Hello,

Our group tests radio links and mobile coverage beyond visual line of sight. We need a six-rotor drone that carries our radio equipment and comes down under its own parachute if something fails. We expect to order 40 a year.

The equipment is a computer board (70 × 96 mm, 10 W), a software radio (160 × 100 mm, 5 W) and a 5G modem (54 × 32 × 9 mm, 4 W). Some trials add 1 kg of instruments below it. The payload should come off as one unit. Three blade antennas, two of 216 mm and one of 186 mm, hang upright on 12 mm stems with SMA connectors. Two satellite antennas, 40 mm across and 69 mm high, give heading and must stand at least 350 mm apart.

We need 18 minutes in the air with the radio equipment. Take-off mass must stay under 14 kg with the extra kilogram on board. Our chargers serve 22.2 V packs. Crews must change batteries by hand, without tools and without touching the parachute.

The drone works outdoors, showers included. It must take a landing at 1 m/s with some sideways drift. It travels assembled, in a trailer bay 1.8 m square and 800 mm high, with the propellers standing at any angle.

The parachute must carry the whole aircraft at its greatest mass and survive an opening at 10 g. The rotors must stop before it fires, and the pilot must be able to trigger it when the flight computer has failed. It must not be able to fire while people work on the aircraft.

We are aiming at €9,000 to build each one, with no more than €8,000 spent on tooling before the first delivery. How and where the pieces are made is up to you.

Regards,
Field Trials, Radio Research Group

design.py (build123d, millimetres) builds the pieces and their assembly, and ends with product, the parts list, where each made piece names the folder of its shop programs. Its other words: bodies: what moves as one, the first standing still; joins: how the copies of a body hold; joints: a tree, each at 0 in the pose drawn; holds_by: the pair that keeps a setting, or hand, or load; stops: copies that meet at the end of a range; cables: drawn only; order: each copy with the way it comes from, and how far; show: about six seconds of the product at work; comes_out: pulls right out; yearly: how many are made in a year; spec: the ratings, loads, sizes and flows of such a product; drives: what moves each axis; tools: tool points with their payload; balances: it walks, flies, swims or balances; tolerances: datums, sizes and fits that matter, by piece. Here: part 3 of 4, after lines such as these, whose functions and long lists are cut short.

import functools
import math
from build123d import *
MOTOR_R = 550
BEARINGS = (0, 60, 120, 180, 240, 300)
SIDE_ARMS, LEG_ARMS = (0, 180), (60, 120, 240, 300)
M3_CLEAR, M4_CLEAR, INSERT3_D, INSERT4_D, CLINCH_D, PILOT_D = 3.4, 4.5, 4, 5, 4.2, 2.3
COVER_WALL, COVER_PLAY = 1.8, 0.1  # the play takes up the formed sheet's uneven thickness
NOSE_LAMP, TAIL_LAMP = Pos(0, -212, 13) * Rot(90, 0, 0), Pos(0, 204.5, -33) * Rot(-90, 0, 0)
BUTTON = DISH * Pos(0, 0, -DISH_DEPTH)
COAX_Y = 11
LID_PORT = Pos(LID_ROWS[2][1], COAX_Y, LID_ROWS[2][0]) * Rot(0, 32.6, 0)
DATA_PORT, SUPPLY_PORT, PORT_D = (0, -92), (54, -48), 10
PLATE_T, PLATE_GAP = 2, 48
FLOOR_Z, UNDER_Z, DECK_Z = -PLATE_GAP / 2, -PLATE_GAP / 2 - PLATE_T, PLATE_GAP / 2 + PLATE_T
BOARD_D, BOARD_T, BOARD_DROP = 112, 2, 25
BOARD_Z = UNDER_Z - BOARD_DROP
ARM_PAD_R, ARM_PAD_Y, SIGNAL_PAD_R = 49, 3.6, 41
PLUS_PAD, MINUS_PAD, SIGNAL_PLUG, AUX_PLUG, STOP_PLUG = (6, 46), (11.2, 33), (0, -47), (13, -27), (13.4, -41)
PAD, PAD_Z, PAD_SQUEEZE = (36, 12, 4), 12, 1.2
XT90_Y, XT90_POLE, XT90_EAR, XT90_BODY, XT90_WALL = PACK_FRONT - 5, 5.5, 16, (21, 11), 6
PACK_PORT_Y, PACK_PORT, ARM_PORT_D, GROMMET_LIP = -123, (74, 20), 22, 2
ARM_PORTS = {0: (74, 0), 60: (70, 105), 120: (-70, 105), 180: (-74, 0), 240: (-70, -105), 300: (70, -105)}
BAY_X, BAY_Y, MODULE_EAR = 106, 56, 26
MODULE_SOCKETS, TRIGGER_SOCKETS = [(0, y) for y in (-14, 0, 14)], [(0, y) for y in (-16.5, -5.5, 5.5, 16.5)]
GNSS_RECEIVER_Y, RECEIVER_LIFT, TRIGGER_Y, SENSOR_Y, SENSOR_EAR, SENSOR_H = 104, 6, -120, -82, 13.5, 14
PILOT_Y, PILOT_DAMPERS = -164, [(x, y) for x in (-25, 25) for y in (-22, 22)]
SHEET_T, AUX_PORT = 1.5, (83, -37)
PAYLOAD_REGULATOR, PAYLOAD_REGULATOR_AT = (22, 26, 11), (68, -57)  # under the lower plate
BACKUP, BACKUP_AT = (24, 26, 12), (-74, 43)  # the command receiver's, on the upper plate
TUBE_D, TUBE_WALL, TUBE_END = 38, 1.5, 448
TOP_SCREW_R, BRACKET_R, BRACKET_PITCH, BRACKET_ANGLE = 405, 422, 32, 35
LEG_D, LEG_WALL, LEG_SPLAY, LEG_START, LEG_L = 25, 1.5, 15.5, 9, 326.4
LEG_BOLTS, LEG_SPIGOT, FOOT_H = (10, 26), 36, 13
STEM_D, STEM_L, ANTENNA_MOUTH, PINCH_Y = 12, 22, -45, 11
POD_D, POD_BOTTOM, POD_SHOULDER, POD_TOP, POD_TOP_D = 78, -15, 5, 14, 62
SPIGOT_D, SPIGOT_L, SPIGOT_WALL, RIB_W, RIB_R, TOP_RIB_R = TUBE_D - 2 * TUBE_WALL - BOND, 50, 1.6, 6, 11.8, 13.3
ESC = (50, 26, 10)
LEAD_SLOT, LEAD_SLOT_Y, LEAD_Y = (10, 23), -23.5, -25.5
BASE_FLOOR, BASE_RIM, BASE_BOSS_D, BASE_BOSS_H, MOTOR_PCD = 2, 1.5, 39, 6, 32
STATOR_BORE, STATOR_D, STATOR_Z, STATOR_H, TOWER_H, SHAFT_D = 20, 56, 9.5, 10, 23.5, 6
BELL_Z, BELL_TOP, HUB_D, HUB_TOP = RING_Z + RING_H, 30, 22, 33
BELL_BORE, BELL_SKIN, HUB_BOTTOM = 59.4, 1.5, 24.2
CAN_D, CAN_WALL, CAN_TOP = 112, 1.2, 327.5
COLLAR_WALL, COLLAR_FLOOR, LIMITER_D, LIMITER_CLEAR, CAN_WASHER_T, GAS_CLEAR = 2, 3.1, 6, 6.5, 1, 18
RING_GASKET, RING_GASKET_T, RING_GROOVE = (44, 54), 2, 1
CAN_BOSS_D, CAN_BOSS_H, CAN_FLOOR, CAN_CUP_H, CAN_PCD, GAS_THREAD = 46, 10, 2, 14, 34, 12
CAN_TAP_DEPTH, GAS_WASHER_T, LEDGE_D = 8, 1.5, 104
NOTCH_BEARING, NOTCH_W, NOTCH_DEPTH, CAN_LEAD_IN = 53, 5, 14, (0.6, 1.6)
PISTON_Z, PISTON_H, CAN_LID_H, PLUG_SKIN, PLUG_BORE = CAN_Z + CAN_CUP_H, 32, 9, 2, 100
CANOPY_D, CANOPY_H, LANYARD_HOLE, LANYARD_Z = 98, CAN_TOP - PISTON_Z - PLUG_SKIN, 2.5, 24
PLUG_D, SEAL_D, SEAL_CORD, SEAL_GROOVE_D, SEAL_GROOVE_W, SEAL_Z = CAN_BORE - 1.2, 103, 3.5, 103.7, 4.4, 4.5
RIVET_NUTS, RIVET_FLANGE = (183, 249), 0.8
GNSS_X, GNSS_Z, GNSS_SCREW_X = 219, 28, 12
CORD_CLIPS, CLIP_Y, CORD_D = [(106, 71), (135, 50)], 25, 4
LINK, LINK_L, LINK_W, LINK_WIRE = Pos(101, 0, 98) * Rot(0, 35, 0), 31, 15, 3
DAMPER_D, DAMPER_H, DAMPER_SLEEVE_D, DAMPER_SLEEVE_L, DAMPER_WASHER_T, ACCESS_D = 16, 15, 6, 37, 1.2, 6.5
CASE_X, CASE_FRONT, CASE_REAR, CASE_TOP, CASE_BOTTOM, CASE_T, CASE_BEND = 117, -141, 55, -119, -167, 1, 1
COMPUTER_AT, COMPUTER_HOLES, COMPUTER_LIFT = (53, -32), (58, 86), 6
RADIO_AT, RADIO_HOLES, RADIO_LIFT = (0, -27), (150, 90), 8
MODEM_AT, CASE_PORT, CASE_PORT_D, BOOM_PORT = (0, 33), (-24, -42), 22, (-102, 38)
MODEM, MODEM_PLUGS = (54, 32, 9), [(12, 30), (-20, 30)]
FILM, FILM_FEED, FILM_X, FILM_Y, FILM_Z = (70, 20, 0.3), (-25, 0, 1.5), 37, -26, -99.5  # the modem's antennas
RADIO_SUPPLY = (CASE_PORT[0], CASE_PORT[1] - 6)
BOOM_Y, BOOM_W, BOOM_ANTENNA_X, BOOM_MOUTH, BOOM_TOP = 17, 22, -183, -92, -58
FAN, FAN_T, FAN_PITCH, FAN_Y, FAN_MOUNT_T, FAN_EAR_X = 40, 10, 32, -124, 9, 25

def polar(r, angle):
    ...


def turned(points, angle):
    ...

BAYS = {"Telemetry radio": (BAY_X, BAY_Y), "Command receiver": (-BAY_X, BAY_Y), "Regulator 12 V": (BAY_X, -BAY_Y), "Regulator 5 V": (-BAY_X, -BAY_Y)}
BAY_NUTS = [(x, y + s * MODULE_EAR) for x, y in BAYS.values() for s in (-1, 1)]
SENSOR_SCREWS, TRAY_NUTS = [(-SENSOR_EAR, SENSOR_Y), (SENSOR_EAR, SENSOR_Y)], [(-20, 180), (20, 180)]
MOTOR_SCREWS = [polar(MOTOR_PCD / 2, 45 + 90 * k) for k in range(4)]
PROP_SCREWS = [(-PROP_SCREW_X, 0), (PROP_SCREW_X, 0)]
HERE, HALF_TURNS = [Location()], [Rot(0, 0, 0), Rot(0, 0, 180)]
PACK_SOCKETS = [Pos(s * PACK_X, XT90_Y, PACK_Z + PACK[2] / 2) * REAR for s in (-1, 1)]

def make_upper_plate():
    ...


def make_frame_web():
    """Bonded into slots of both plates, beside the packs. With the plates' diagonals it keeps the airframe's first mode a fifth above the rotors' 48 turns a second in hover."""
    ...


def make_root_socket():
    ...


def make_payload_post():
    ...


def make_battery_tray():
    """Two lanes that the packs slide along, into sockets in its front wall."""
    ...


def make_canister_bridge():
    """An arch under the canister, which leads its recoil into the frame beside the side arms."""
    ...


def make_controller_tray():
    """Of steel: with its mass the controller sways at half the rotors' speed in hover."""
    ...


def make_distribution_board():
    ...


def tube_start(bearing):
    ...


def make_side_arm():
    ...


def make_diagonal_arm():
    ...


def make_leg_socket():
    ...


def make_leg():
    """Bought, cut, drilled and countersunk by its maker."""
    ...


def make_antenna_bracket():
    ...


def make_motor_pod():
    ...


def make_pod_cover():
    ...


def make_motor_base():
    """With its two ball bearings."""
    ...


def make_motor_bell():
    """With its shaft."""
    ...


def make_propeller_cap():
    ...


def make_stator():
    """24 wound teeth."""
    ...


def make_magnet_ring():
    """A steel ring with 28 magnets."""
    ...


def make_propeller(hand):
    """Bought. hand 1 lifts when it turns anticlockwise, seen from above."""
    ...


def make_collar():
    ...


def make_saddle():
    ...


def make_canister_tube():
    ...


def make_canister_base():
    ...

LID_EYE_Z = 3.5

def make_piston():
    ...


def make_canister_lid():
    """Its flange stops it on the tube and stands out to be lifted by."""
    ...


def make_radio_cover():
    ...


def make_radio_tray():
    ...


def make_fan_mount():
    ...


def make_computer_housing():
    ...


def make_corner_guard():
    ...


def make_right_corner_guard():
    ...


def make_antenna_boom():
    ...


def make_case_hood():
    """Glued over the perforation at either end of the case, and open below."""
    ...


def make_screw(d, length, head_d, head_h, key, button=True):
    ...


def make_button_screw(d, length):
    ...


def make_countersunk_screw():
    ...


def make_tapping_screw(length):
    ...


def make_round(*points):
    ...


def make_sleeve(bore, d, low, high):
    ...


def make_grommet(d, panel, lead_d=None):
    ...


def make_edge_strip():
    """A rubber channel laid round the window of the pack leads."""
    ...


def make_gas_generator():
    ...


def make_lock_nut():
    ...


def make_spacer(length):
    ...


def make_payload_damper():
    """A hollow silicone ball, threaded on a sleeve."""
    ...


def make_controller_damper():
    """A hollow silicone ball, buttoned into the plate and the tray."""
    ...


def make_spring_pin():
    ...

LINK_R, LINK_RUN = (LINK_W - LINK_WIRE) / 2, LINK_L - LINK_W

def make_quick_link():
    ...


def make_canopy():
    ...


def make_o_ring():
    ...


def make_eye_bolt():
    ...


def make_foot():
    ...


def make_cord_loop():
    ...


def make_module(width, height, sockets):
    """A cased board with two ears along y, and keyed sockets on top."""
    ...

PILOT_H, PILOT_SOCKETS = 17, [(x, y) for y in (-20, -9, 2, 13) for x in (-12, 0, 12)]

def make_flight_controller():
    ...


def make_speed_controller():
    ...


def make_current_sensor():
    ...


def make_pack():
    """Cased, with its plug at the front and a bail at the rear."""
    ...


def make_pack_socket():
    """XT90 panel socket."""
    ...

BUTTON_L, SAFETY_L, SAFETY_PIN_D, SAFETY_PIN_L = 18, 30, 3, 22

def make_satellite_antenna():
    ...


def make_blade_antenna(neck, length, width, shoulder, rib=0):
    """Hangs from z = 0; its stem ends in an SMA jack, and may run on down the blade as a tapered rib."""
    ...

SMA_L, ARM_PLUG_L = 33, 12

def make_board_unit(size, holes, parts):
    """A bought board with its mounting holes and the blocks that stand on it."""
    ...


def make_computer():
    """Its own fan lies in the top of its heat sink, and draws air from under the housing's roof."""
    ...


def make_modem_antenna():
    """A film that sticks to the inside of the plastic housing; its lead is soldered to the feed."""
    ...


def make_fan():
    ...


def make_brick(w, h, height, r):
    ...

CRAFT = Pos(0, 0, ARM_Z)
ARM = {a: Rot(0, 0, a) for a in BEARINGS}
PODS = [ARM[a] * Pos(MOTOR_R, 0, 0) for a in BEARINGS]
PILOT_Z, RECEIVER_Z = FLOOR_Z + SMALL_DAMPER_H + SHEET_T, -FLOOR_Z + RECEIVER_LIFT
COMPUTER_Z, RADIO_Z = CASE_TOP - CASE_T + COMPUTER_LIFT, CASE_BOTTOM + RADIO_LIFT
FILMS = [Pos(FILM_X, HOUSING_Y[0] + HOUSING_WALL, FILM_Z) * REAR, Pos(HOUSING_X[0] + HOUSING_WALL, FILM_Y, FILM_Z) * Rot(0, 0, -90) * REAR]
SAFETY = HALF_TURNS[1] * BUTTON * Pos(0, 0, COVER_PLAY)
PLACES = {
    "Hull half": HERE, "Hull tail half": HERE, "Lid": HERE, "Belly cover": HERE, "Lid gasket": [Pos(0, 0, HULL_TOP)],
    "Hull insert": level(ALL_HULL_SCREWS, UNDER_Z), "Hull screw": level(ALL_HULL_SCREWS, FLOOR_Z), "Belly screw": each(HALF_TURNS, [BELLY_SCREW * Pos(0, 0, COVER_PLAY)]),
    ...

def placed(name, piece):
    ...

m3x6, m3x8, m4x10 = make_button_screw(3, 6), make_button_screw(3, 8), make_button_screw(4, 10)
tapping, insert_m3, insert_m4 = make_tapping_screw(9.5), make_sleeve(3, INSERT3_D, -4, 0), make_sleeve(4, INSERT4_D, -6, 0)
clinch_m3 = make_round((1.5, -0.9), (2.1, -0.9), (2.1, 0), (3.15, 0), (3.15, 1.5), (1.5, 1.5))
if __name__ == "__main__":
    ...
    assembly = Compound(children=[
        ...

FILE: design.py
        *placed("Upper plate", make_upper_plate()),  # Upper plate
        *placed("Plate nut", clinch_m3),  # Plate nut
        *placed("Deck nut", clinch_m3),  # Deck nut
        *placed("Deck standoff", make_sleeve(3, CLINCH_D, 0, RECEIVER_LIFT)),  # Deck standoff
        *placed("Root socket", make_root_socket()),  # Root socket
        *placed("Socket pin", make_spring_pin()),  # Socket pin
        *placed("Frame spacer", make_spacer(PLATE_GAP)),  # Frame spacer
        *placed("Frame web", make_frame_web()),  # Frame web
        *placed("Lower frame screw, thread lock", m3x8),  # Lower frame screw, thread lock
        *placed("Upper frame screw, thread lock", m3x8),  # Upper frame screw, thread lock
        *placed("Key screw, thread lock", make_button_screw(3, 10)),  # Key screw, thread lock
        *placed("Canister bridge", make_canister_bridge()),  # Canister bridge
        *placed("Bridge screw", m3x6),  # Bridge screw
        *placed("Payload post", make_payload_post()),  # Payload post
        *placed("Post screw, thread lock", m4x10),  # Post screw, thread lock
        *placed("Battery tray", make_battery_tray()),  # Battery tray
        *placed("Tray screw", make_countersunk_screw()),  # Tray screw
        *placed("Tray insert", insert_m3),  # Tray insert
        *placed("Board spacer", make_spacer(BOARD_DROP)),  # Board spacer
        *placed("Distribution board", make_distribution_board()),  # Distribution board
        *placed("Board screw", m3x8),  # Board screw
        *placed("Plate grommet", make_grommet(PORT_D, PLATE_T)),  # Plate grommet
        *placed("Arm grommet", make_grommet(ARM_PORT_D, PLATE_T)),  # Arm grommet
        *placed("Edge strip", make_edge_strip()),  # Edge strip
        *placed("Battery pad", make_brick(*PAD, 0.5)),  # Battery pad
        *placed("Flight battery", make_pack()),  # Flight battery
        *placed("Battery socket", make_pack_socket()),  # Battery socket
        *placed("Socket screw", m3x6),  # Socket screw
        *placed("Telemetry radio", make_module(26, 11, MODULE_SOCKETS)),  # Telemetry radio
        *placed("Command receiver", make_module(22, 11, MODULE_SOCKETS)),  # Command receiver
        *placed("Regulator 12 V", make_module(24, 11, MODULE_SOCKETS)),  # Regulator 12 V
        *placed("Regulator 5 V", make_module(24, 11, MODULE_SOCKETS)),  # Regulator 5 V
        *placed("Satellite receiver", make_module(36, 11, MODULE_SOCKETS)),  # Satellite receiver
        *placed("Parachute trigger", make_module(24, 11, TRIGGER_SOCKETS)),  # Parachute trigger
        *placed("Current sensor", make_current_sensor()),  # Current sensor
        *placed("Module screw", m3x6),  # Module screw
        *placed("Controller damper", make_controller_damper()),  # Controller damper
        *placed("Controller tray", make_controller_tray()),  # Controller tray
        *placed("Flight controller", make_flight_controller()),  # Flight controller
        *placed("Side arm", make_side_arm()),  # Side arm
        *placed("Diagonal arm", make_diagonal_arm()),  # Diagonal arm
        *placed("Cord loop", make_cord_loop()),  # Cord loop
        *placed("Rivet nut", make_round((2, -9), (3, -9), (3, 0), (4.5, 0), (4.5, RIVET_FLANGE), (2, RIVET_FLANGE))),  # Rivet nut
        *placed("Motor pod", make_motor_pod()),  # Motor pod
        *placed("Pod screw", m3x6),  # Pod screw
        *placed("Bracket screw", make_button_screw(3, 12)),  # Bracket screw
        *placed("Pod cover", make_pod_cover()),  # Pod cover
        *placed("Cover screw", m3x6),  # Cover screw
        *placed("Speed controller", make_speed_controller()),  # Speed controller
        *placed("Motor washer", make_sleeve(3.2, 7, 0, 0.5)),  # Motor washer
        *placed("Motor screw, thread lock", make_screw(3, 8, 5.5, 3, 2.5, button=False)),  # Motor screw, thread lock
        *placed("Motor base", make_motor_base()),  # Motor base
        *placed("Motor stator", make_stator()),  # Motor stator
        *placed("Magnet ring", make_magnet_ring()),  # Magnet ring
        *placed("Motor bell", make_motor_bell()),  # Motor bell
        *placed("Propeller CCW", make_propeller(1)),  # Propeller CCW
        *placed("Propeller CW", make_propeller(-1)),  # Propeller CW
        *placed("Propeller cap", make_propeller_cap()),  # Propeller cap
        *placed("Propeller screw, thread lock", make_button_screw(3, 12)),  # Propeller screw, thread lock
        *placed("Leg socket", make_leg_socket()),  # Leg socket
        *placed("Leg", make_leg()),  # Leg
        *placed("Foot", make_foot()),  # Foot
        *placed("Leg bolt", make_button_screw(3, 30)),  # Leg bolt
        *placed("Leg nut", make_lock_nut()),  # Leg nut
        *placed("Antenna bracket", make_antenna_bracket()),  # Antenna bracket
        *placed("Antenna insert", insert_m3),  # Antenna insert
        *placed("Antenna screw", m3x6),  # Antenna screw
        *placed("Long antenna", make_blade_antenna(4, 216, 29, 13, rib=150)),  # Long antenna
        *placed("Short antenna", make_blade_antenna(35, 186, 24, 4)),  # Short antenna
        *placed("Antenna plug", make_round((3.175, 0), (4, 0), (4, 22), (3, 22), (3, SMA_L), (0, SMA_L), (0, 6), (3.175, 6))),  # Antenna plug
        *placed("Arm plug", make_round((3.175, 0), (4, 0), (4, ARM_PLUG_L), (0, ARM_PLUG_L), (0, 6), (3.175, 6))),  # Arm plug
        *placed("Collar", make_collar()),  # Collar
        *placed("Collar gasket", make_sleeve(*RING_GASKET, -RING_GASKET_T, 0)),  # Collar gasket
        *placed("Saddle", make_saddle()),  # Saddle
        *placed("Collar insert", insert_m4),  # Collar insert
        *placed("Collar screw", make_button_screw(4, 8)),  # Collar screw
        *placed("Quick link", make_quick_link()),  # Quick link
        *placed("Eye bolt", make_eye_bolt()),  # Eye bolt
        *placed("Saddle screw", make_button_screw(4, 12)),  # Saddle screw
        *placed("Satellite antenna", make_satellite_antenna()),  # Satellite antenna
        *placed("Satellite antenna screw", m3x8),  # Satellite antenna screw
        *placed("Canister tube", make_canister_tube()),  # Canister tube
        *placed("Canister base", make_canister_base()),  # Canister base
        *placed("Gas generator", make_gas_generator()),  # Gas generator
        *placed("Sealing washer", make_sleeve(12.2, 15.5, 0, GAS_WASHER_T)),  # Sealing washer
        *placed("Canister sleeve", make_sleeve(4.3, LIMITER_D, 0, COVER_WALL + COVER_PLAY + COLLAR_FLOOR)),  # Canister sleeve
        *placed("Canister washer", make_sleeve(4.3, 12, 0, CAN_WASHER_T)),  # Canister washer
        *placed("Canister screw, nylon patch", make_button_screw(4, 12)),  # Canister screw, nylon patch
        *placed("Piston", make_piston()),  # Piston
        *placed("Canopy", make_canopy()),  # Canopy
        *placed("Canister lid", make_canister_lid()),  # Canister lid
        *placed("Canister seal", make_o_ring()),  # Canister seal
        *placed("Payload damper", make_payload_damper()),  # Payload damper
        *placed("Damper sleeve", make_sleeve(4.3, DAMPER_SLEEVE_D, 0, DAMPER_SLEEVE_L)),  # Damper sleeve
        *placed("Damper washer", make_sleeve(4.3, 15, 0, DAMPER_WASHER_T)),  # Damper washer

        *placed("Damper screw", make_button_screw(4, 45)),  # Damper screw
        *placed("Computer housing", make_computer_housing()),  # Computer housing
        *placed("Housing insert", insert_m3),  # Housing insert
        *placed("Housing screw", m3x6),  # Housing screw
        *placed("Radio cover", make_radio_cover()),  # Radio cover
        *placed("Radio tray", make_radio_tray()),  # Radio tray
        *placed("Case grommet", make_grommet(PORT_D, CASE_T, 4)),  # Case grommet
        *placed("USB grommet", make_grommet(CASE_PORT_D, CASE_T)),  # USB grommet
        *placed("Case nut", clinch_m3),  # Case nut
        *placed("Case screw, thread lock", m3x6),  # Case screw, thread lock
        *placed("Boom screw", m3x8),  # Boom screw
        *placed("Computer standoff", make_sleeve(3, CLINCH_D, 0, COMPUTER_LIFT)),  # Computer standoff
        *placed("Radio standoff", make_sleeve(3, CLINCH_D, 0, RADIO_LIFT)),  # Radio standoff
        *placed("Computer", make_computer()),  # Computer
        *placed("Software radio", make_board_unit((160, 100), RADIO_HOLES, [((-54, 0), 36, 70, 8), ((30, -10), 44, 44, 16), *[((x, y - RADIO_AT[1]), w, 8, 8) for (x, y), w in ((CASE_PORT, 16), (RADIO_SUPPLY, 8))]])),  # Software radio
        *placed("Modem", make_brick(*MODEM, 1)),  # Modem
        *placed("Modem antenna", make_modem_antenna()),  # Modem antenna
        *placed("Payload board screw", m3x6),  # Payload board screw
        *placed("Fan", make_fan()),  # Fan
        *placed("Fan screw", make_tapping_screw(19)),  # Fan screw
        *placed("Fan mount", make_fan_mount()),  # Fan mount
        *placed("Mount insert", insert_m3),  # Mount insert
        *placed("Mount screw", m3x6),  # Mount screw
        *placed("Corner guard", make_corner_guard()),  # Corner guard
        *placed("Antenna boom", make_antenna_boom()),  # Antenna boom
        *placed("Boom insert", insert_m3),  # Boom insert
        *placed("Boom lip screw", m3x6),  # Boom lip screw
        *placed("Right corner guard", make_right_corner_guard()),  # Right corner guard
        *placed("Case hood", make_case_hood()),  # Case hood
        *placed("Payload regulator", make_brick(*PAYLOAD_REGULATOR, 1)),  # Payload regulator
        *placed("Receiver backup", make_brick(*BACKUP, 1)),  # Receiver backup
    ])

NYLON, ALU, HARD_ALU, CAST_ALU, SHEET = "PA12", "aluminium 6061-T6", "aluminium 7075-T6", "aluminium A356", "aluminium 5052-H32"
LACQUER, CARBON, GLOSS, MATT, ANODISED = "#1b1b1e paint", "#1b1b1e plastic", "#1d1d20 plastic", "#303134 plastic", "#1d1d20 aluminium"
BRIGHT, STAINLESS, WHITE, YELLOW = "aluminium", "stainless steel", "#e4e3e8 paint", "#e6b414 plastic"
MOTOR = "outrunner motor 5610, 24 slots 28 poles, 240 rpm/V, 22.2 V 600 W, sensorless, balanced"
SAFETY_SWITCH = "pull-pin safety switch M12 with its ball-detent pin, two poles, sealed, 24 V 5 A"


def made(folder, material, finish):
    return {"folder": folder, "material": material, "finish": finish}


def unit(name, finish, grams, **more):
    return {"bought": name, "finish": finish, "grams": grams, **more}


def thread(d, start, end, male=False, pitch=None, at=(0, 0)):
    return {"male": male, "d": d, "pitch": pitch or {3: 0.5, 4: 0.7}[d], "from": [*at, start], "to": [*at, end]}


def carbon_tube(d, wall, length):
    """Roll-wrapped, mostly lengthwise under a twill face: 105 GPa, 1.55 g/cm3."""
    grams = round(math.pi * (d - wall) * wall * length * 1.55e-3)
    return unit(f"carbon tube {d} x {wall}, cut to {length:g} and drilled", CARBON, grams, material="carbon fibre")


def both_ends(length):
    return [thread(3, 0, 9), thread(3, length, length - 9)]


# ---------------------------------------------------------------- names of copies
def copies(name, group=0, groups=1):
    """The copies of a piece; or, if they fall into equal groups, those of one group."""
    count = len(PLACES[name]) // groups
    return [f"{name}-{group * count + k + 1}" for k in range(count)]


def joined(name, host, how):
    """Shares the copies of a piece out evenly among those of its host."""
    hosts = copies(host)
    return [[copy, hosts[k], how] for k in range(len(hosts)) for copy in copies(name, k, len(hosts))]


def world(place, point=(0, 0, 0)):
    return [round(v, 3) for v in (CRAFT * place * Pos(*point)).position]


def heading(place, way=(0, 0, 1)):
    return [round(v, 5) for v in (place * Pos(*way)).position - place.position]


SIX = range(len(BEARINGS))
TUBES = dict(zip(SIDE_ARMS + LEG_ARMS, copies("Side arm") + copies("Diagonal arm")))
PROPELLERS = [f"Propeller {('CCW', 'CW')[k % 2]}-{k // 2 + 1}" for k in SIX]
PLATES = ("Lower plate-1", "Upper plate-1")
MOTOR_PARTS = ("Motor base", "Motor stator", "Magnet ring", "Motor bell")
TURNING = ("Magnet ring", "Motor bell", "Propeller cap", "Propeller screw, thread lock")

# ---------------------------------------------------------------- order of assembly
UP, DOWN = [0, 0, 1], [0, 0, -1]


def put(names, way, travel):
    return [{"put": names if isinstance(names, list) else [names], "from": way, "travel": travel}]


def fit(name, travel, group=0, groups=1, way=(0, 0, 1)):
    """Copies that go in along their own axes; those that come from one side share a step."""
    steps = {}
    for copy in copies(name, group, groups):
        steps.setdefault(tuple(heading(PLACES[name][int(copy.rpartition("-")[2]) - 1], way)), []).append(copy)
    return [step for way, names in steps.items() for step in put(names, list(way), travel)]


def aside(name, first, steps, way, travel):
    return [{"group": name, "steps": [{"put": [first]}, *steps]}, *put("@" + name, way, travel)]


def tied(name):
    return [{"put": [copy], "in_place": "tied"} for copy in copies(name)]


def drive_unit(k):
    """The speed controller is plugged to its leads below the open pod, once the pod is on its arm."""
    one = lambda name, travel, way=(0, 0, 1): fit(name, travel, k, 6, way)
    motor = put([f"{name}-{k + 1}" for name in MOTOR_PARTS], UP, 20) + one("Motor washer", 30) + one("Motor screw, thread lock", 40)
    steps = aside(f"pod {k + 1}", f"Motor pod-{k + 1}", motor, heading(PODS[k], (1, 0, 0)), SPIGOT_L + 5) + one("Pod screw", 10)
    return steps + aside(f"controller {k + 1}", f"Pod cover-{k + 1}", one("Speed controller", 10), DOWN, 20) + one("Cover screw", 15)


BACK, MODULE_SCREWS = [0, 1, 0], copies("Module screw")
order = [{"put": ["Lower plate-1"]}] + fit("Plate nut", 6) + fit("Plate grommet", 8) + fit("Arm grommet", 8) + fit("Edge strip", 8)
order += fit("Root socket", 10) + fit("Frame spacer", 10) + put(copies("Frame web"), UP, 10) + fit("Socket pin", 10, 0, 2) + fit("Lower frame screw, thread lock", 12)
order += fit("Payload post", 10, way=DOWN) + fit("Post screw, thread lock", 14) + aside("tray", "Battery tray-1", fit("Tray insert", 8), UP, 55)
# The harness is soldered to the board on the bench, plugs and pack sockets included; these pass up through the plate's grommets, and the sensor's core shuts round the plus leads
order += fit("Board spacer", 10, way=DOWN) + fit("Current sensor", 10, way=DOWN) + fit("Tray screw", 14) + fit("Distribution board", 30, way=DOWN) + fit("Board screw", 12)
order += put(copies("Battery socket"), UP, 20) + fit("Socket screw", 10)
order += put([f"{name}-1" for name in BAYS], UP, 60) + put(MODULE_SCREWS[:len(BAY_NUTS)], UP, 60) + fit("Payload regulator", 10)
order += fit("Controller damper", 10) + fit("Controller tray", 10) + fit("Flight controller", 30)
order += aside("deck", "Upper plate-1", fit("Deck nut", 6) + fit("Deck standoff", 10, way=DOWN), UP, 20) + fit("Socket pin", 10, 1, 2) + fit("Upper frame screw, thread lock", 12)
order += fit("Parachute trigger", 10) + fit("Receiver backup", 10) + fit("Satellite receiver", 10) + put(MODULE_SCREWS[len(BAY_NUTS):], UP, 20) + fit("Canister bridge", 20) + fit("Bridge screw", 10)
order += aside("hull 1", "Hull half-1", fit("Hull insert", 8, 0, 2) + fit("Status lamp", 15, way=DOWN), [0, -1, 0], 240)
order += aside("hull 2", "Hull tail half-1", fit("Hull insert", 8, 1, 2) + fit("Door insert", 8) + fit("Tail lamp", 15, way=DOWN), BACK, 240)
order += fit("Hull screw", 70) + fit("Side arm", 100, way=(1, 0, 0)) + fit("Diagonal arm", 100, way=(1, 0, 0)) + fit("Key screw, thread lock", 12) + fit("Rivet nut", 12) + tied("Cord loop")
# The leads are drawn through each arm ahead of its pod
order += [step for k in SIX for step in drive_unit(k)]
for n in range(len(SIDE_ARMS)):
    order += aside(f"bracket {n + 1}", f"Antenna bracket-{n + 1}", fit("Antenna insert", 8, n, 3), DOWN, 15)
order += fit("Leg socket", 15, way=DOWN) + fit("Bracket screw", 14) + fit("Leg", LEG_SPIGOT + 5, way=DOWN) + fit("Leg bolt", 35) + fit("Leg nut", 8) + fit("Foot", 20, way=DOWN)
for n, antenna in enumerate(("Long antenna-1", "Short antenna-1")):
    order += aside(f"antenna {n + 1}", antenna, fit("Arm plug", 10, n, 2), DOWN, 40) + fit("Antenna screw", 10, n, 3)
order += aside("belly", "Belly cover-1", fit("Cover grommet", 8, 4, 6) + fit("Cover grommet", 8, 5, 6), DOWN, 40) + fit("Belly screw", 14)
housing = fit("Housing insert", 8) + fit("Cover grommet", 8, 2, 6) + fit("Cover grommet", 8, 3, 6) + put(copies("Modem antenna"), DOWN, 35)
housing += fit("Payload damper", 10, 0, 2) + fit("Damper sleeve", 40) + fit("Payload damper", 35, 1, 2, DOWN)
order += aside("housing", "Computer housing-1", housing, DOWN, 10) + fit("Damper washer", 20) + fit("Damper screw", 60)
order += aside("radio cover", "Radio cover-1", fit("Case grommet", 8) + fit("USB grommet", 8) + fit("Computer standoff", 10, way=DOWN) + fit("Computer", 10) + fit("Payload board screw", 25, 0, 2) + fit("Modem", 10) + fit("Corner guard", 20) + fit("Right corner guard", 20) + fit("Case hood", 20, way=(0, -1, 0)), DOWN, 35)
order += fit("Housing screw", 55)
boom = fit("Boom insert", 8) + fit("Antenna insert", 8, 2, 3) + put("Long antenna-2", DOWN, 35) + fit("Antenna screw", 10, 2, 3) + fit("Antenna plug", 20)
order += aside("boom", "Antenna boom-1", boom, [-1, 0, 0], 25) + fit("Boom lip screw", 55)
fan = aside("fan", "Fan mount-1", fit("Mount insert", 8) + fit("Fan", 15) + fit("Fan screw", 25), UP, 50) + fit("Mount screw", 10)
order += aside("radio tray", "Radio tray-1", fit("Case nut", 6) + fit("Radio standoff", 12, way=DOWN) + fit("Software radio", 50) + fit("Payload board screw", 50, 1, 2) + fan, DOWN, 55)
order += fit("Case screw, thread lock", 10) + fit("Boom screw", 12)
# The O-rings are stretched over the rims into their grooves
canister = fit("Canister tube", 20) + aside("piston", "Piston-1", [{"put": ["Canister seal-1"], "in_place": "opened"}], UP, 250) + fit("Canopy", 250)
canister += aside("canister lid", "Canister lid-1", [{"put": ["Canister seal-2"], "in_place": "opened"}], UP, 15) + fit("Sealing washer", 5, way=DOWN) + fit("Gas generator", 22, way=DOWN)
yoke = fit("Collar insert", 10) + fit("Collar gasket", 6, way=DOWN) + aside("canister", "Canister base-1", canister, UP, 70)
for n in range(2):
    yoke += aside(f"saddle {n + 1}", f"Saddle-{n + 1}", fit("Satellite antenna", 10, n, 2) + fit("Satellite antenna screw", 15, n, 2), UP, 30)
lid = fit("Arming button", 22) + put(["Safety switch-1", "Safety pin-1"], heading(SAFETY), 34) + fit("Button nut", 32) + fit("Cover grommet", 8, 0, 6) + fit("Cover grommet", 8, 1, 6)
yoke += fit("Collar screw", 12) + aside("lid", "Lid-1", lid, DOWN, 55) + fit("Canister sleeve", 45, way=DOWN) + fit("Canister washer", 45) + fit("Canister screw, nylon patch", 45)
order += fit("Lid gasket", 10) + aside("yoke", "Collar-1", yoke, UP, 60) + fit("Eye bolt", 16) + fit("Saddle screw", 14) + fit("Lid screw", 14) + fit("Quick link", 10)
order += put(PROPELLERS, UP, 12) + fit("Propeller cap", 6) + fit("Propeller screw, thread lock", 16)
order += put(copies("Flight battery"), BACK, 330) + aside("door", "Battery door-1", fit("Battery pad", 10), BACK, 30) + fit("Door screw", 12)


# ---------------------------------------------------------------- cables
def lead(d, finish, points, place=Location()):
    """A lead along straight runs through the points, bent round at each corner."""
    points, stations = [Vector(p) for p in points], []
    for before, corner, after in zip(points, points[1:], points[2:]):
        a, b = (corner - before).normalized(), (after - corner).normalized()
        back = 3.4 * d * math.tan(math.radians(a.get_angle(b)) / 2)
        stations += [(corner - a * back, a), (corner + b * back, b)]
    stations = [(points[0], (points[1] - points[0]).normalized()), *stations, (points[-1], (points[-1] - points[-2]).normalized())]
    return {"d": d, "finish": finish, "through": [["airframe", world(place, p), heading(place, way)] for p, way in stations]}


def cord(d, finish, points, place):
    """A cord that hangs through the points; it is endless if the last is the first."""
    run = [points[-2], *points, points[1]] if points[0] == points[-1] else [points[0], *points, points[-1]]
    ways = [(Vector(after) - Vector(before)).normalized() for before, after in zip(run, run[2:])]
    return {"d": d, "finish": finish, "through": [["airframe", world(place, p), heading(place, way)] for p, way in zip(points, ways)]}


def hop(start, end, z, *between):
    """Up from one socket, across at height z, and down into another."""
    return [start, (*start[:2], z), *[(*p, z) for p in between], (*end[:2], z), end]


RED, BLACK, GREY = "red rubber", "black rubber", "grey rubber"
MODULE_TOP, ESC_END = FLOOR_Z + 14, MOTOR_R - ESC[0] / 2
pilot = lambda k: (PILOT_SOCKETS[k][0], PILOT_Y + PILOT_SOCKETS[k][1], PILOT_Z + PILOT_H + 2)
bay = lambda name, k: (BAYS[name][0], BAYS[name][1] + MODULE_SOCKETS[k][1], MODULE_TOP)
receiver = lambda k: (-MODULE_SOCKETS[k][1], GNSS_RECEIVER_Y, RECEIVER_Z + 14)
trigger = lambda k: (-TRIGGER_SOCKETS[k][1], TRIGGER_Y, DECK_Z + 14)
on = lambda place, *point: tuple((place * Pos(*point)).position)

# Rails
#   22.2 V, 59 A in hover and 165 A at most: two packs, XT90-S plugs, 6 mm2 leads, current sensor, distribution board.
#   The packs' own protection guards this rail; a fuse or contactor could stop all rotors in flight. Pulling the packs at the tail door isolates it.
#   22.2 V, 27 A at most to each speed controller on 2.5 mm2 leads; three phase leads take 30 A on to its motor, which has no encoder or brake.
#   22.2 V, each through a resettable 3 A fuse: the three regulators.  12 V, 3 A: telemetry radio.
#   5.2 V, 5 A: the satellite receiver, the command receiver through its backup battery, and the flight controller, and through its leads the current sensor, the arming button and, current-limited, the lamps.
#   12 V, 3 A from the payload's own regulator: computer, and through USB the modem.  5 V, 2 A from the computer's outlet: the software radio and the case's fan.
# Throttle signals run from the flight controller over the distribution board to the speed controllers. The arming button and the parachute
# trigger each have a contact and a lead of their own to the board, where they short all six signals, whatever the flight controller sends.
# The pilot's stop switch reaches the trigger straight from the command receiver. The trigger stops the rotors, then fires the gas generator
# from its own cell; while the safety pin is in, its switch shorts the igniter,
# and its second contact cuts off the command receiver's backup battery.
# Signal and low-power leads have several cores, and are drawn as one strand without plugs or service loops
# The payload's data and supply leads each part at a sealed in-line plug between the belly cover and the computer housing
cables = []
for a, pod in zip(BEARINGS, PODS):
    (rise, off), = turned([ARM_PORTS[a]], -a)
    cables += [lead(3.6, colour, [(ARM_PAD_R, y, BOARD_Z), (ARM_PAD_R, y, -37), (rise, off + y, -37), (rise, off + y, -8), (rise + 60, y, -7), (ESC_END, y, -8)], ARM[a]) for y, colour in ((-ARM_PAD_Y, RED), (ARM_PAD_Y, BLACK))]
    cables += [lead(1.8, GREY, [(SIGNAL_PAD_R, 0, BOARD_Z), (SIGNAL_PAD_R, 0, -31), (rise - 5, off, -31), (rise - 5, off, -2), (rise + 20, off, -2), (rise + 80, 8, -2), (508, 9, -2), (ESC_END, 10, -8)], ARM[a])]
    cables += [lead(3, BLACK, [(x, -ESC[1] / 2, -6), (x, LEAD_Y + 1, -6), (x, LEAD_Y + 1, POD_TOP + STATOR_Z - 2.5)], pod) for x in (-3.1, 0, 3.1)]
for s, socket in zip((-1, 1), PACK_SOCKETS):
    plus, minus, drop = on(socket, -XT90_POLE, 0, -14), on(socket, XT90_POLE, 0, -14), PACK_PORT_Y - 3
    (plus_x, plus_y), (minus_x, minus_y), low = PLUS_PAD, MINUS_PAD, -41 if s < 0 else -34
    cables += [lead(4.6, RED, [plus, (plus[0], drop, plus[2]), (plus[0], drop, -34), (s * plus_x, -97, -34), (s * plus_x, plus_y, -34), (s * plus_x, plus_y, BOARD_Z)])]
    cables += [lead(4.6, BLACK, [minus, (minus[0], drop, minus[2]), (minus[0], drop, low), (s * 21, -97, low), (s * 21, -72, low), (s * minus_x, -52, -34), (s * minus_x, minus_y, -34), (s * minus_x, minus_y, BOARD_Z)])]
    regulator, radio = (("Regulator 5 V", "Command receiver"), ("Regulator 12 V", "Telemetry radio"))[s > 0]
    port, plug, inlet = (s * AUX_PORT[0], AUX_PORT[1]), (s * AUX_PLUG[0], AUX_PLUG[1]), bay(regulator, 2)
    cables += [lead(2.4, RED, [(*plug, BOARD_Z), (*plug, -39), (*port, -39), (*port, 4), (*inlet[:2], 4), inlet])]
    cables += [lead(2, GREY, hop(pilot(4 + s), bay(radio, 1), 31, (s * 72, -140), (s * 98, -85), (s * 98, 20)))]
    cables += [lead(2.5, BLACK, [bay(radio, 0), (*bay(radio, 0)[:2], 8), (s * 79, 32, 8), (s * 79, 0, 8), (s * BRACKET_R, 0, 6), (s * BRACKET_R, 0, ANTENNA_MOUTH + STEM_L + ARM_PLUG_L)])]
    under_saddle = [(x, COAX_Y, z) for x, z in ((GNSS_X - 1, GNSS_Z), (209, 21.5), (188, 21.5), (165, 29), (138, 58))] + [on(LID_PORT, 0, 0, 15), on(LID_PORT, 0, 0, -11)]
    cables += [lead(2.5, BLACK, [*[(s * x, s * y, z) for x, y, z in under_saddle], (s * 88, s * 11 + 12, 42), (s * 60, GNSS_RECEIVER_Y - 14, 53), (*receiver(1 - s)[:2], 54), receiver(1 - s)])]
# the two stop leads, from the button and from the trigger, end on the board
for s, start in ((-1, [on(BUTTON, -2, 0, COVER_PLAY - BUTTON_L), (-2, -138, 32), (-6, -139, 14)]), (1, [trigger(0), (*trigger(0)[:2], 47), (18, -139, 47), (18, -139, 14)])):
    cables += [lead(1.6, YELLOW, [*start, (s * 10, -119, 14), (s * 10, -119, -44), (s * STOP_PLUG[0], STOP_PLUG[1], -44), (s * STOP_PLUG[0], STOP_PLUG[1], BOARD_Z)])]
cables += [
    lead(2.4, RED, hop(bay("Regulator 5 V", 0), pilot(0), 34, (-80, -145))),
    lead(2, RED, hop(bay("Regulator 12 V", 0), bay("Telemetry radio", 2), 34)),
    # the command receiver's supply passes through its backup battery, which the safety pin's switch cuts off
    lead(2, RED, [bay("Regulator 5 V", 1), (*bay("Regulator 5 V", 1)[:2], 34), (-BAY_X, BACKUP_AT[1], 34), (BACKUP_AT[0] - BACKUP[0] / 2, BACKUP_AT[1], 34)]),
    lead(2, RED, [(BACKUP_AT[0], BACKUP_AT[1] + BACKUP[1] / 2, 34), (BACKUP_AT[0], bay("Command receiver", 2)[1], 34), (*bay("Command receiver", 2)[:2], 34), bay("Command receiver", 2)]),
    lead(1.6, YELLOW, [on(SAFETY, 6, 0, -12), (-40, 135, 45), (-52, 112, 36), (BACKUP_AT[0] + 8, 84, 34), (BACKUP_AT[0] + 8, BACKUP_AT[1] + BACKUP[1] / 2, 34)]),
    lead(2, RED, [*hop(bay("Regulator 5 V", 1), (-70, 96, 0), 37, (-94, -20), (-94, 70))[:-1], (-30, 116, 54), (-2, GNSS_RECEIVER_Y + 1, 54), (-2, GNSS_RECEIVER_Y + 1, RECEIVER_Z + 14)]),
    lead(2, GREY, [*hop(pilot(8), (70, 96, 0), 34, (64, -135), (93, -80), (93, 70))[:-1], (30, 116, 54), (2, GNSS_RECEIVER_Y + 1, 54), (2, GNSS_RECEIVER_Y + 1, RECEIVER_Z + 14)]),
    lead(1.8, GREY, [*hop(pilot(6), (-6, -127, -38.5), 18, (-20, -152), (-18, -140)), (-6, SENSOR_Y - 6, -38.5)]),
    lead(2, GREY, [pilot(11), (*pilot(11)[:2], 51), (*trigger(1)[:2], 51), trigger(1)]),
    lead(1.8, GREY, [*hop((3 - BAY_X, BAY_Y, MODULE_TOP), (-70, -100, 0), 40, (-90, 30), (-90, -70))[:-1], (-40, TRIGGER_Y, 48), (*trigger(3)[:2], 48), trigger(3)]),
    lead(2, YELLOW, [trigger(2), (*trigger(2)[:2], 53), (0, -30, 53), (0, -7, 53)]),
    lead(2, YELLOW, [(0, 7, 53), (0, 30, 53), (7, 70, 48), (7, 116, 48), on(SAFETY, 0, 6, -12)]),
    lead(1.6, GREY, [pilot(10), (*pilot(10)[:2], 22), (2, -138, 32), on(BUTTON, 2, 0, COVER_PLAY - BUTTON_L)]),
    lead(1.6, GREY, [pilot(1), (0, pilot(1)[1], NOSE_LAMP.position.Z), on(NOSE_LAMP, 0, 0, -4)]),
    lead(1.6, GREY, [*hop(pilot(2), (60, 168, 0), 37, (78, -138), (101, -85), (101, 90))[:-1], (72, 178, 20), (72, 178, -33), (0, 170, -33), on(TAIL_LAMP, 0, 0, -4)]),
    lead(2.6, GREY, [*hop(pilot(9), (0, -127, -42), 18, (1, -144)), (*SIGNAL_PLUG, -42), (*SIGNAL_PLUG, BOARD_Z)]),
    lead(2.4, BLACK, [*hop(pilot(7), (6, -127, -50), 18, (7, -150)), (*DATA_PORT, -56), (*DATA_PORT, -100), (19, -60, -105)]),
    # from the board to the payload's regulator, and on to the computer
    lead(2.4, RED, [(46, -22, BOARD_Z), (46, -22, -32), (46, -54, -32), (PAYLOAD_REGULATOR_AT[0] - PAYLOAD_REGULATOR[0] / 2, -54, -32)]),
    lead(2.4, RED, [(60, -48, UNDER_Z - PAYLOAD_REGULATOR[2]), (60, -48, -45), (*SUPPLY_PORT, -60), (*SUPPLY_PORT, -79), (104, -12, -79), (104, -12, -104), (77, -12, -104)]),
    # each USB lead runs straight for a plug's length from its socket
    lead(3, BLACK, [(19, CASE_PORT[1], -107), (*CASE_PORT, -107), (*CASE_PORT, RADIO_Z + 8)]),
    lead(3, BLACK, [(19, -20, -107), (-18, -20, -107), (-18, 17, -113)]),
    lead(2, RED, [(19, RADIO_SUPPLY[1], -107), (*RADIO_SUPPLY, -107), (*RADIO_SUPPLY, RADIO_Z + 8)]),
    lead(1.2, GREY, [on(FILMS[0], *FILM_FEED), (*MODEM_PLUGS[0], FILM_Z), (*MODEM_PLUGS[0], CASE_TOP + MODEM[2])]),
    lead(1.2, GREY, [on(FILMS[1], *FILM_FEED), (MODEM_PLUGS[1][0], FILM_Y - FILM_FEED[0], FILM_Z), (*MODEM_PLUGS[1], FILM_Z), (*MODEM_PLUGS[1], CASE_TOP + MODEM[2])]),
    lead(1.6, RED, [(34, -73, RADIO_Z + 1.6), (34, -73, -150), (30, -95, -150), (34, FAN_Y - FAN_T / 2, -150), (FAN / 2, FAN_Y - FAN_T / 2, -150)]),
    lead(4, BLACK, [(BOOM_ANTENNA_X + 3, BOOM_Y, -41), (-155, 31, -24), (*BOOM_PORT, -108), (*BOOM_PORT, -150), (-72, 0, -154)]),
]
# Each leg of the bridle runs from the canopy through a notch in the canister's mouth to a spliced eye on its quick link. The link hangs on
# an endless strop round the root of a side arm, so that no printed piece bears the opening load. It stays rigged when the packs are changed.
BRIDLE = [*[(*polar(r, NOTCH_BEARING), CAN_TOP - NOTCH_DEPTH + 2.5) for r in (CANOPY_D / 2, CAN_D / 2)],
          *[(*polar(CAN_D / 2 + 3, a), z) for a, z in ((NOTCH_BEARING - 2, CAN_TOP - 21), (40, 276), (20, 229), (4, 180))], (66, -3, 132), (79, -7, 116),
          on(LINK, 2 - LINK_RUN - LINK_R + LINK_WIRE / 2, 0, 0), (79, 7, 116), (69, 1, 128)]
STROP = [on(LINK, LINK_R - (LINK_WIRE + CORD_D) / 2, 0, 0), (104, 12, 93), (105.5, 22, 85), (CORD_CLIPS[0][0], CLIP_Y, 77), (CORD_CLIPS[0][0] + 0.3, CLIP_Y, 66), (113, 29, 54), (124, 33, 44),
         (135, 35, 30), (143, 35, 5), (142, 34, -18), (136, 29, -40), (132, 17, -55), (131, 0, -60)]
STROP += [(x, -y, z) for x, y, z in STROP[-2:0:-1]] + STROP[:1]
cables += [cord(CORD_D, "#4a4a48 fabric", points, turn) for turn in HALF_TURNS for points in (BRIDLE, STROP)]
# Lanyards tie piston and lid to the canopy's riser, and are packed with it
cables += [cord(1.5, "#4a4a48 fabric", points, Location()) for points in ([(PLUG_D / 2 - 2, 0, PISTON_Z + LANYARD_Z), (CANOPY_D / 2, 0, PISTON_Z + LANYARD_Z)],
                                                                          [(*polar(r, NOTCH_BEARING + 90), CAN_TOP - LID_EYE_Z) for r in (0, 10)])]

ROTOR_SPEED = 4200 * 6  # degrees a second


def spin(turns):
    return {f"rotor {k + 1}": (-1) ** k * 360 * turns for k in SIX}


product = {
    "name": "Hexacopter drone with parachute and radio payload",
    "yearly": 40,
    # Machine screws and eye bolts that name no lock are bought with a nylon patch
    "pieces": {
        "Hull half": made("hull_half", NYLON, LACQUER),
        "Hull tail half": made("hull_tail_half", NYLON, LACQUER),
        "Lid": made("lid", "ASA", GLOSS),
        "Belly cover": made("belly_cover", "ASA", GLOSS),
        "Hull insert": {"bought": "INSERT M3x4"},
        "Hull screw": {"bought": "ISO7380 M3x6", "finish": STAINLESS},
        "Belly screw": {"bought": "TAPPING 2.9x9.5", "finish": STAINLESS},
        "Lid screw": {"bought": "TAPPING 2.9x9.5", "finish": STAINLESS},
        "Lid gasket": unit("self-adhesive EPDM foam tape 5.5 x 1.5, 1120 long", "black rubber", 2, material="foam"),
        "Cover grommet": unit("slit cable grommet 3 x 10 for a 1.8 mm panel", "black rubber", 0.5, material="rubber EPDM"),
        "Battery door": made("battery_door", NYLON, LACQUER),
        "Door insert": {"bought": "INSERT M4x6"},
        "Door screw": unit("captive knurled thumb screw M4 x 9", ANODISED, 3, material="aluminium", threads=[thread(4, 0, -9, True)]),
        "Status lamp": {"bought": "LED 5", "finish": "#3c8cff plastic"},
        "Tail lamp": {"bought": "LED 5", "finish": "#d02020 plastic"},
        "Arming button": unit("flat push button 12 mm, latching, two poles, sealed, 24 V 1 A", MATT, 5, threads=[thread(12, 0, -12, True, 0.75)]),
        "Safety switch": unit(SAFETY_SWITCH, MATT, 6, threads=[thread(12, 0, -12, True, 0.75)]),
        "Safety pin": unit(SAFETY_SWITCH, "#c81e1e plastic", 2),
        "Button nut": unit("panel nut M12 x 0.75", BRIGHT, 1, material="aluminium", threads=[thread(12, 0, 2.5, pitch=0.75)]),
        "Lower plate": made("lower_plate", HARD_ALU, ANODISED),
        "Upper plate": made("upper_plate", HARD_ALU, ANODISED),
        "Plate nut": {"bought": "CLINCH M3"},
        "Deck nut": {"bought": "CLINCH M3"},
        "Deck standoff": {"bought": "STANDOFF M3x6"},
        "Root socket": made("root_socket", ALU, BRIGHT),
        "Socket pin": unit("spring pin ISO 8752 3 x 8", STAINLESS, 0.3, material="stainless spring steel 301"),
        "Frame web": made("frame_web", SHEET, ANODISED),
        "Frame spacer": unit("hexagon spacer M3 x 48, tapped both ends", BRIGHT, 3, material="aluminium", threads=both_ends(PLATE_GAP)),
        "Lower frame screw, thread lock": {"bought": "ISO7380 M3x8", "finish": STAINLESS},
        "Upper frame screw, thread lock": {"bought": "ISO7380 M3x8", "finish": STAINLESS},
        "Key screw, thread lock": {"bought": "ISO7380 M3x10", "finish": STAINLESS},
        "Canister bridge": made("canister_bridge", SHEET, ANODISED),
        "Bridge screw": {"bought": "ISO7380 M3x6", "finish": STAINLESS},
        "Payload post": made("payload_post", ALU, BRIGHT),
        "Post screw, thread lock": {"bought": "ISO7380 M4x10", "finish": STAINLESS},
        "Battery tray": made("battery_tray", NYLON, MATT),
        "Tray screw": {"bought": "ISO10642 M3x10", "finish": STAINLESS},
        "Tray insert": {"bought": "INSERT M3x4"},
        "Board spacer": unit("hexagon spacer M3 x 25, tapped both ends", BRIGHT, 1.5, material="aluminium", threads=both_ends(BOARD_DROP)),
        "Distribution board": made("distribution_board", "FR4", "green plastic"),
        "Board screw": {"bought": "ISO7380 M3x8", "finish": STAINLESS},
        "Plate grommet": unit("cable grommet 6 x 10 for a 2 mm panel", "black rubber", 0.5, material="rubber EPDM"),
        "Arm grommet": unit("cable grommet 18 x 22 for a 2 mm panel", "black rubber", 1.1, material="rubber EPDM"),
        "Edge strip": unit("edge protection channel for a 2 mm panel, 180 long", "black rubber", 2.5, material="rubber EPDM"),
        "Battery pad": unit("self-adhesive foam pad 36 x 12 x 4", "black rubber", 0.4, material="foam"),
        "Flight battery": unit("cased lithium polymer battery 6S 22.2 V 11 Ah 25C with protection, thermistor and XT90-S anti-spark plug", "#2b3f66 plastic", 1300),
        "Battery socket": unit("XT90 panel socket, 90 A", YELLOW, 10),
        "Socket screw": {"bought": "ISO7380 M3x6", "finish": STAINLESS},
        "Telemetry radio": unit("telemetry radio 868 MHz, 12 V 3 W", "#30343a plastic", 24),
        "Command receiver": unit("command receiver 2.4 GHz, 5 V 0.5 W", "#30343a plastic", 12),
        "Regulator 12 V": unit("step-down regulator 12 V 3 A", "#8a1c1c plastic", 20),
        "Regulator 5 V": unit("step-down regulator 5.2 V 5 A", "#8a1c1c plastic", 20),
        "Satellite receiver": unit("two-antenna GNSS receiver with compass, 5 V 1 W", "#30343a plastic", 32),
        "Parachute trigger": unit("parachute trigger with motor cut-off contact, receiver input and its own cell", "#c85a14 plastic", 24),
        "Current sensor": unit("split-core Hall current sensor 200 A, 5 V", "#2a5ca8 plastic", 20, threads=[thread(3, 0, -7, at=(x, 0)) for x, _ in SENSOR_SCREWS]),
        "Module screw": {"bought": "ISO7380 M3x6", "finish": STAINLESS},
        "Controller damper": unit("hollow silicone damping ball 12 x 9, button-in, 0.5 N/mm", "black rubber", 0.7, material="silicone"),
        "Controller tray": made("controller_tray", "stainless steel 304", STAINLESS),
        "Flight controller": unit("flight controller with two inertial units, barometer and compass, 5 V 2.5 W", "#e07818 plastic", 42),
        "Side arm": carbon_tube(TUBE_D, TUBE_WALL, TUBE_END - tube_start(SIDE_ARMS[0])),
        "Diagonal arm": carbon_tube(TUBE_D, TUBE_WALL, TUBE_END - tube_start(LEG_ARMS[0])),
        "Cord loop": unit("aramid cord 3 mm, tied to a loop", "#3a3a3a fabric", 1.5, material="fabric"),
        "Rivet nut": unit("blind rivet nut M4, flat head", STAINLESS, 1.3, material="stainless steel", threads=[thread(4, RIVET_FLANGE, -9)]),
        "Motor pod": made("motor_pod", CAST_ALU, LACQUER),
        "Pod screw": {"bought": "ISO7380 M3x6", "finish": STAINLESS},
        "Bracket screw": {"bought": "ISO7380 M3x12", "finish": STAINLESS},
        "Pod cover": made("pod_cover", SHEET, ANODISED),
        "Cover screw": {"bought": "ISO7380 M3x6", "finish": STAINLESS},
        "Speed controller": unit("brushless speed controller 40 A 6S, sensorless, potted, with XT60 and MR60 sockets", "#30343a plastic", 26),
        "Motor washer": {"bought": "ISO7089 M3", "finish": STAINLESS},
        "Motor screw, thread lock": {"bought": "ISO4762 M3x8", "finish": STAINLESS},
        "Motor base": unit(MOTOR, BRIGHT, 31, threads=[thread(3, 0, BASE_BOSS_H, at=p) for p in MOTOR_SCREWS]),
        "Motor stator": unit(MOTOR, "copper", 115),
        "Magnet ring": unit(MOTOR, "blackened steel", 52),
        "Motor bell": unit(MOTOR, BRIGHT, 33, threads=[thread(3, HUB_TOP, HUB_BOTTOM, at=p) for p in PROP_SCREWS]),
        "Propeller CCW": unit("carbon propeller 20.5 x 7 inch, anticlockwise", "#2a2c30 paint", 44, material="carbon fibre"),
        "Propeller CW": unit("carbon propeller 20.5 x 7 inch, clockwise", "#2a2c30 paint", 44, material="carbon fibre"),
        "Propeller cap": made("propeller_cap", ALU, ANODISED),
        "Propeller screw, thread lock": {"bought": "ISO7380 M3x12", "finish": STAINLESS},
        "Leg socket": made("leg_socket", CAST_ALU, LACQUER),
        "Leg": carbon_tube(LEG_D, LEG_WALL, LEG_L),
        "Foot": unit("rubber end plug for 25 x 1.5 tube", "black rubber", 8, material="rubber EPDM"),
        "Leg bolt": {"bought": "ISO7380 M3x30", "finish": STAINLESS},
        "Leg nut": {"bought": "ISO10511 M3", "finish": STAINLESS},
        "Antenna bracket": made("antenna_bracket", NYLON, GLOSS),
        "Antenna insert": {"bought": "INSERT M3x4"},
        "Antenna screw": {"bought": "ISO7380 M3x6", "finish": STAINLESS},
        "Long antenna": unit("wideband blade antenna 216 mm, SMA", MATT, 32, material="ABS"),
        "Short antenna": unit("blade antenna 186 mm, SMA", MATT, 24, material="ABS"),
        "Antenna plug": unit("angled push-on SMA plug", "brass", 5, material="brass"),
        "Arm plug": unit("straight push-on SMA plug", "brass", 3, material="brass"),
        "Collar": made("collar", NYLON, MATT),
        "Collar gasket": unit("self-adhesive EPDM foam ring 44 x 54 x 2", "black rubber", 0.3, material="foam"),
        "Saddle": made("saddle", NYLON, MATT),
        "Collar insert": {"bought": "INSERT M4x6"},
        "Collar screw": {"bought": "ISO7380 M4x8", "finish": STAINLESS},
        "Quick link": unit("quick link 3 mm, breaks at 6 kN", STAINLESS, 5, material="stainless steel"),
        "Eye bolt": unit("eye bolt M4 x 16", STAINLESS, 4, material="stainless steel", threads=[thread(4, 0, -16, True)]),
        "Saddle screw": {"bought": "ISO7380 M4x12", "finish": STAINLESS},
        "Satellite antenna": unit("helix GNSS antenna 40 x 69", "#45464a plastic", 30, material="ABS", threads=[thread(3, 0, 7, at=(x, 0)) for x in (-GNSS_SCREW_X, GNSS_SCREW_X)]),
        "Satellite antenna screw": {"bought": "ISO7380 M3x8", "finish": STAINLESS},
        "Canister tube": made("canister_tube", "phenolic laminate", LACQUER),
        "Canister base": made("canister_base", ALU, BRIGHT),
        "Gas generator": unit("gas generator cartridge M12, electrically fired", STAINLESS, 18, threads=[thread(GAS_THREAD, 0, GAS_WASHER_T + CAN_BOSS_H + CAN_FLOOR, True, 1)]),
        "Sealing washer": unit("sealing washer DIN 7603 A 12 x 15.5 x 1.5", BRIGHT, 0.3, material="aluminium"),
        "Canister sleeve": unit("spacer sleeve 4.3 x 6 x 5", BRIGHT, 0.2, material="aluminium"),
        "Canister washer": unit("large washer ISO 7093 M4, 4.3 x 12 x 1", STAINLESS, 0.8, material="stainless steel"),
        "Canister screw, nylon patch": {"bought": "ISO7380 M4x12", "finish": STAINLESS},
        "Piston": made("piston", "acetal (POM)", "white plastic"),
        "Canopy": unit("packed parachute canopy for 15 kg, with lines, and bridle and two endless strops of 4 mm aramid that break at 8 kN", "#e05a1e fabric", 330, material="fabric"),
        "Canister lid": made("canister_lid", NYLON, "#d6d29e plastic"),
        "Canister seal": {"bought": "ORING 103x3.5", "material": "rubber EPDM"},
        "Payload damper": unit("hollow silicone damping ball 16 x 15, 5 N/mm", "black rubber", 2.5, material="silicone"),
        "Damper sleeve": unit("spacer sleeve 4.3 x 6 x 37", BRIGHT, 1.4, material="aluminium"),
        "Damper washer": unit("mudguard washer 4.3 x 15 x 1.2", STAINLESS, 1.5, material="stainless steel"),
        "Damper screw": {"bought": "ISO7380 M4x45", "finish": STAINLESS},
        "Computer housing": made("computer_housing", NYLON, MATT),
        "Housing insert": {"bought": "INSERT M3x4"},
        "Housing screw": {"bought": "ISO7380 M3x6", "finish": STAINLESS},
        "Radio cover": made("radio_cover", SHEET, WHITE),
        "Radio tray": made("radio_tray", SHEET, WHITE),
        "Case grommet": unit("slit cable grommet 4 x 10 for a 1 mm panel", "black rubber", 0.5, material="rubber EPDM"),
        "USB grommet": unit("cable grommet 18 x 22 for a 1 mm panel", "black rubber", 1, material="rubber EPDM"),
        "Case nut": {"bought": "CLINCH M3"},
        "Case screw, thread lock": {"bought": "ISO7380 M3x6", "finish": STAINLESS},
        "Boom screw": {"bought": "ISO7380 M3x8", "finish": STAINLESS},
        "Computer standoff": {"bought": "STANDOFF M3x6"},
        "Radio standoff": {"bought": "STANDOFF M3x8"},
        "Computer": unit("single-board computer with heat sink and fan, 9 to 15 V 10 W, with a 5 V 2 A outlet", "#1f5a3a plastic", 95),
        "Software radio": unit("software-defined radio board, USB 3, with a supply socket, 5 V 5 W", "#1f5a3a plastic", 130),
        "Modem": unit("5G modem, USB 3, 5 V 4 W", "#8c9096 plastic", 22),
        "Modem antenna": unit("self-adhesive film antenna 70 x 20, 700 to 3800 MHz, with lead and plug", "black plastic", 2),
        "Payload board screw": {"bought": "ISO7380 M3x6", "finish": STAINLESS},
        "Fan": unit("fan 40 x 10, 5 V 0.6 W", "black plastic", 14),
        "Fan screw": {"bought": "TAPPING 2.9x19", "finish": STAINLESS},
        "Fan mount": made("fan_mount", NYLON, MATT),
        "Mount insert": {"bought": "INSERT M3x4"},
        "Mount screw": {"bought": "ISO7380 M3x6", "finish": STAINLESS},
        "Corner guard": made("corner_guard", NYLON, MATT),
        "Antenna boom": made("antenna_boom", NYLON, MATT),
        "Boom insert": {"bought": "INSERT M3x4"},

        "Boom lip screw": {"bought": "ISO7380 M3x6", "finish": STAINLESS},
        "Right corner guard": made("right_corner_guard", NYLON, MATT),
        "Case hood": made("case_hood", NYLON, MATT),
        "Payload regulator": unit("potted step-down regulator 12 V 3 A, 22 x 26 x 11", "#8a1c1c plastic", 15),
        "Receiver backup": unit("backup battery, lithium polymer 3.7 V 0.3 Ah with protection, thermistor, charger, 5 V outlet and cut-off input", "#2b3f66 plastic", 15),
    },
    "bodies": {
        "airframe": ["Lower plate-1"],
        **{f"rotor {k + 1}": [PROPELLERS[k]] + [copy for name in TURNING for copy in copies(name, k, 6)] for k in SIX},
        "parachute": ["Piston-1", "Canopy-1", "Canister lid-1", *copies("Canister seal")],
    },
    "joins": [
        ["Hull half-1", "Hull tail half-1", "glue"], ["Status lamp-1", "Hull half-1", "glue"], ["Tail lamp-1", "Hull tail half-1", "glue"], ["Corner guard-1", "Radio cover-1", "glue"],
        ["Right corner guard-1", "Radio cover-1", "glue"], *joined("Case hood", "Radio cover", "glue"),
        # Each arm is bonded, on bare abraded faces, into its socket and its stub of the hull, and round its pod's spigot; the glue keeps carbon and aluminium apart
        *[[TUBES[a], piece, "glue"] for k, a in enumerate(BEARINGS) for piece in (f"Root socket-{k + 1}", f"Motor pod-{k + 1}", "Hull tail half-1" if 0 < a < 180 else "Hull half-1")],
        ["Canister tube-1", "Canister base-1", "glue"], *joined("Foot", "Leg", "press"),
        *[[loop, "Hull half-1", "tie"] for loop in copies("Cord loop")],
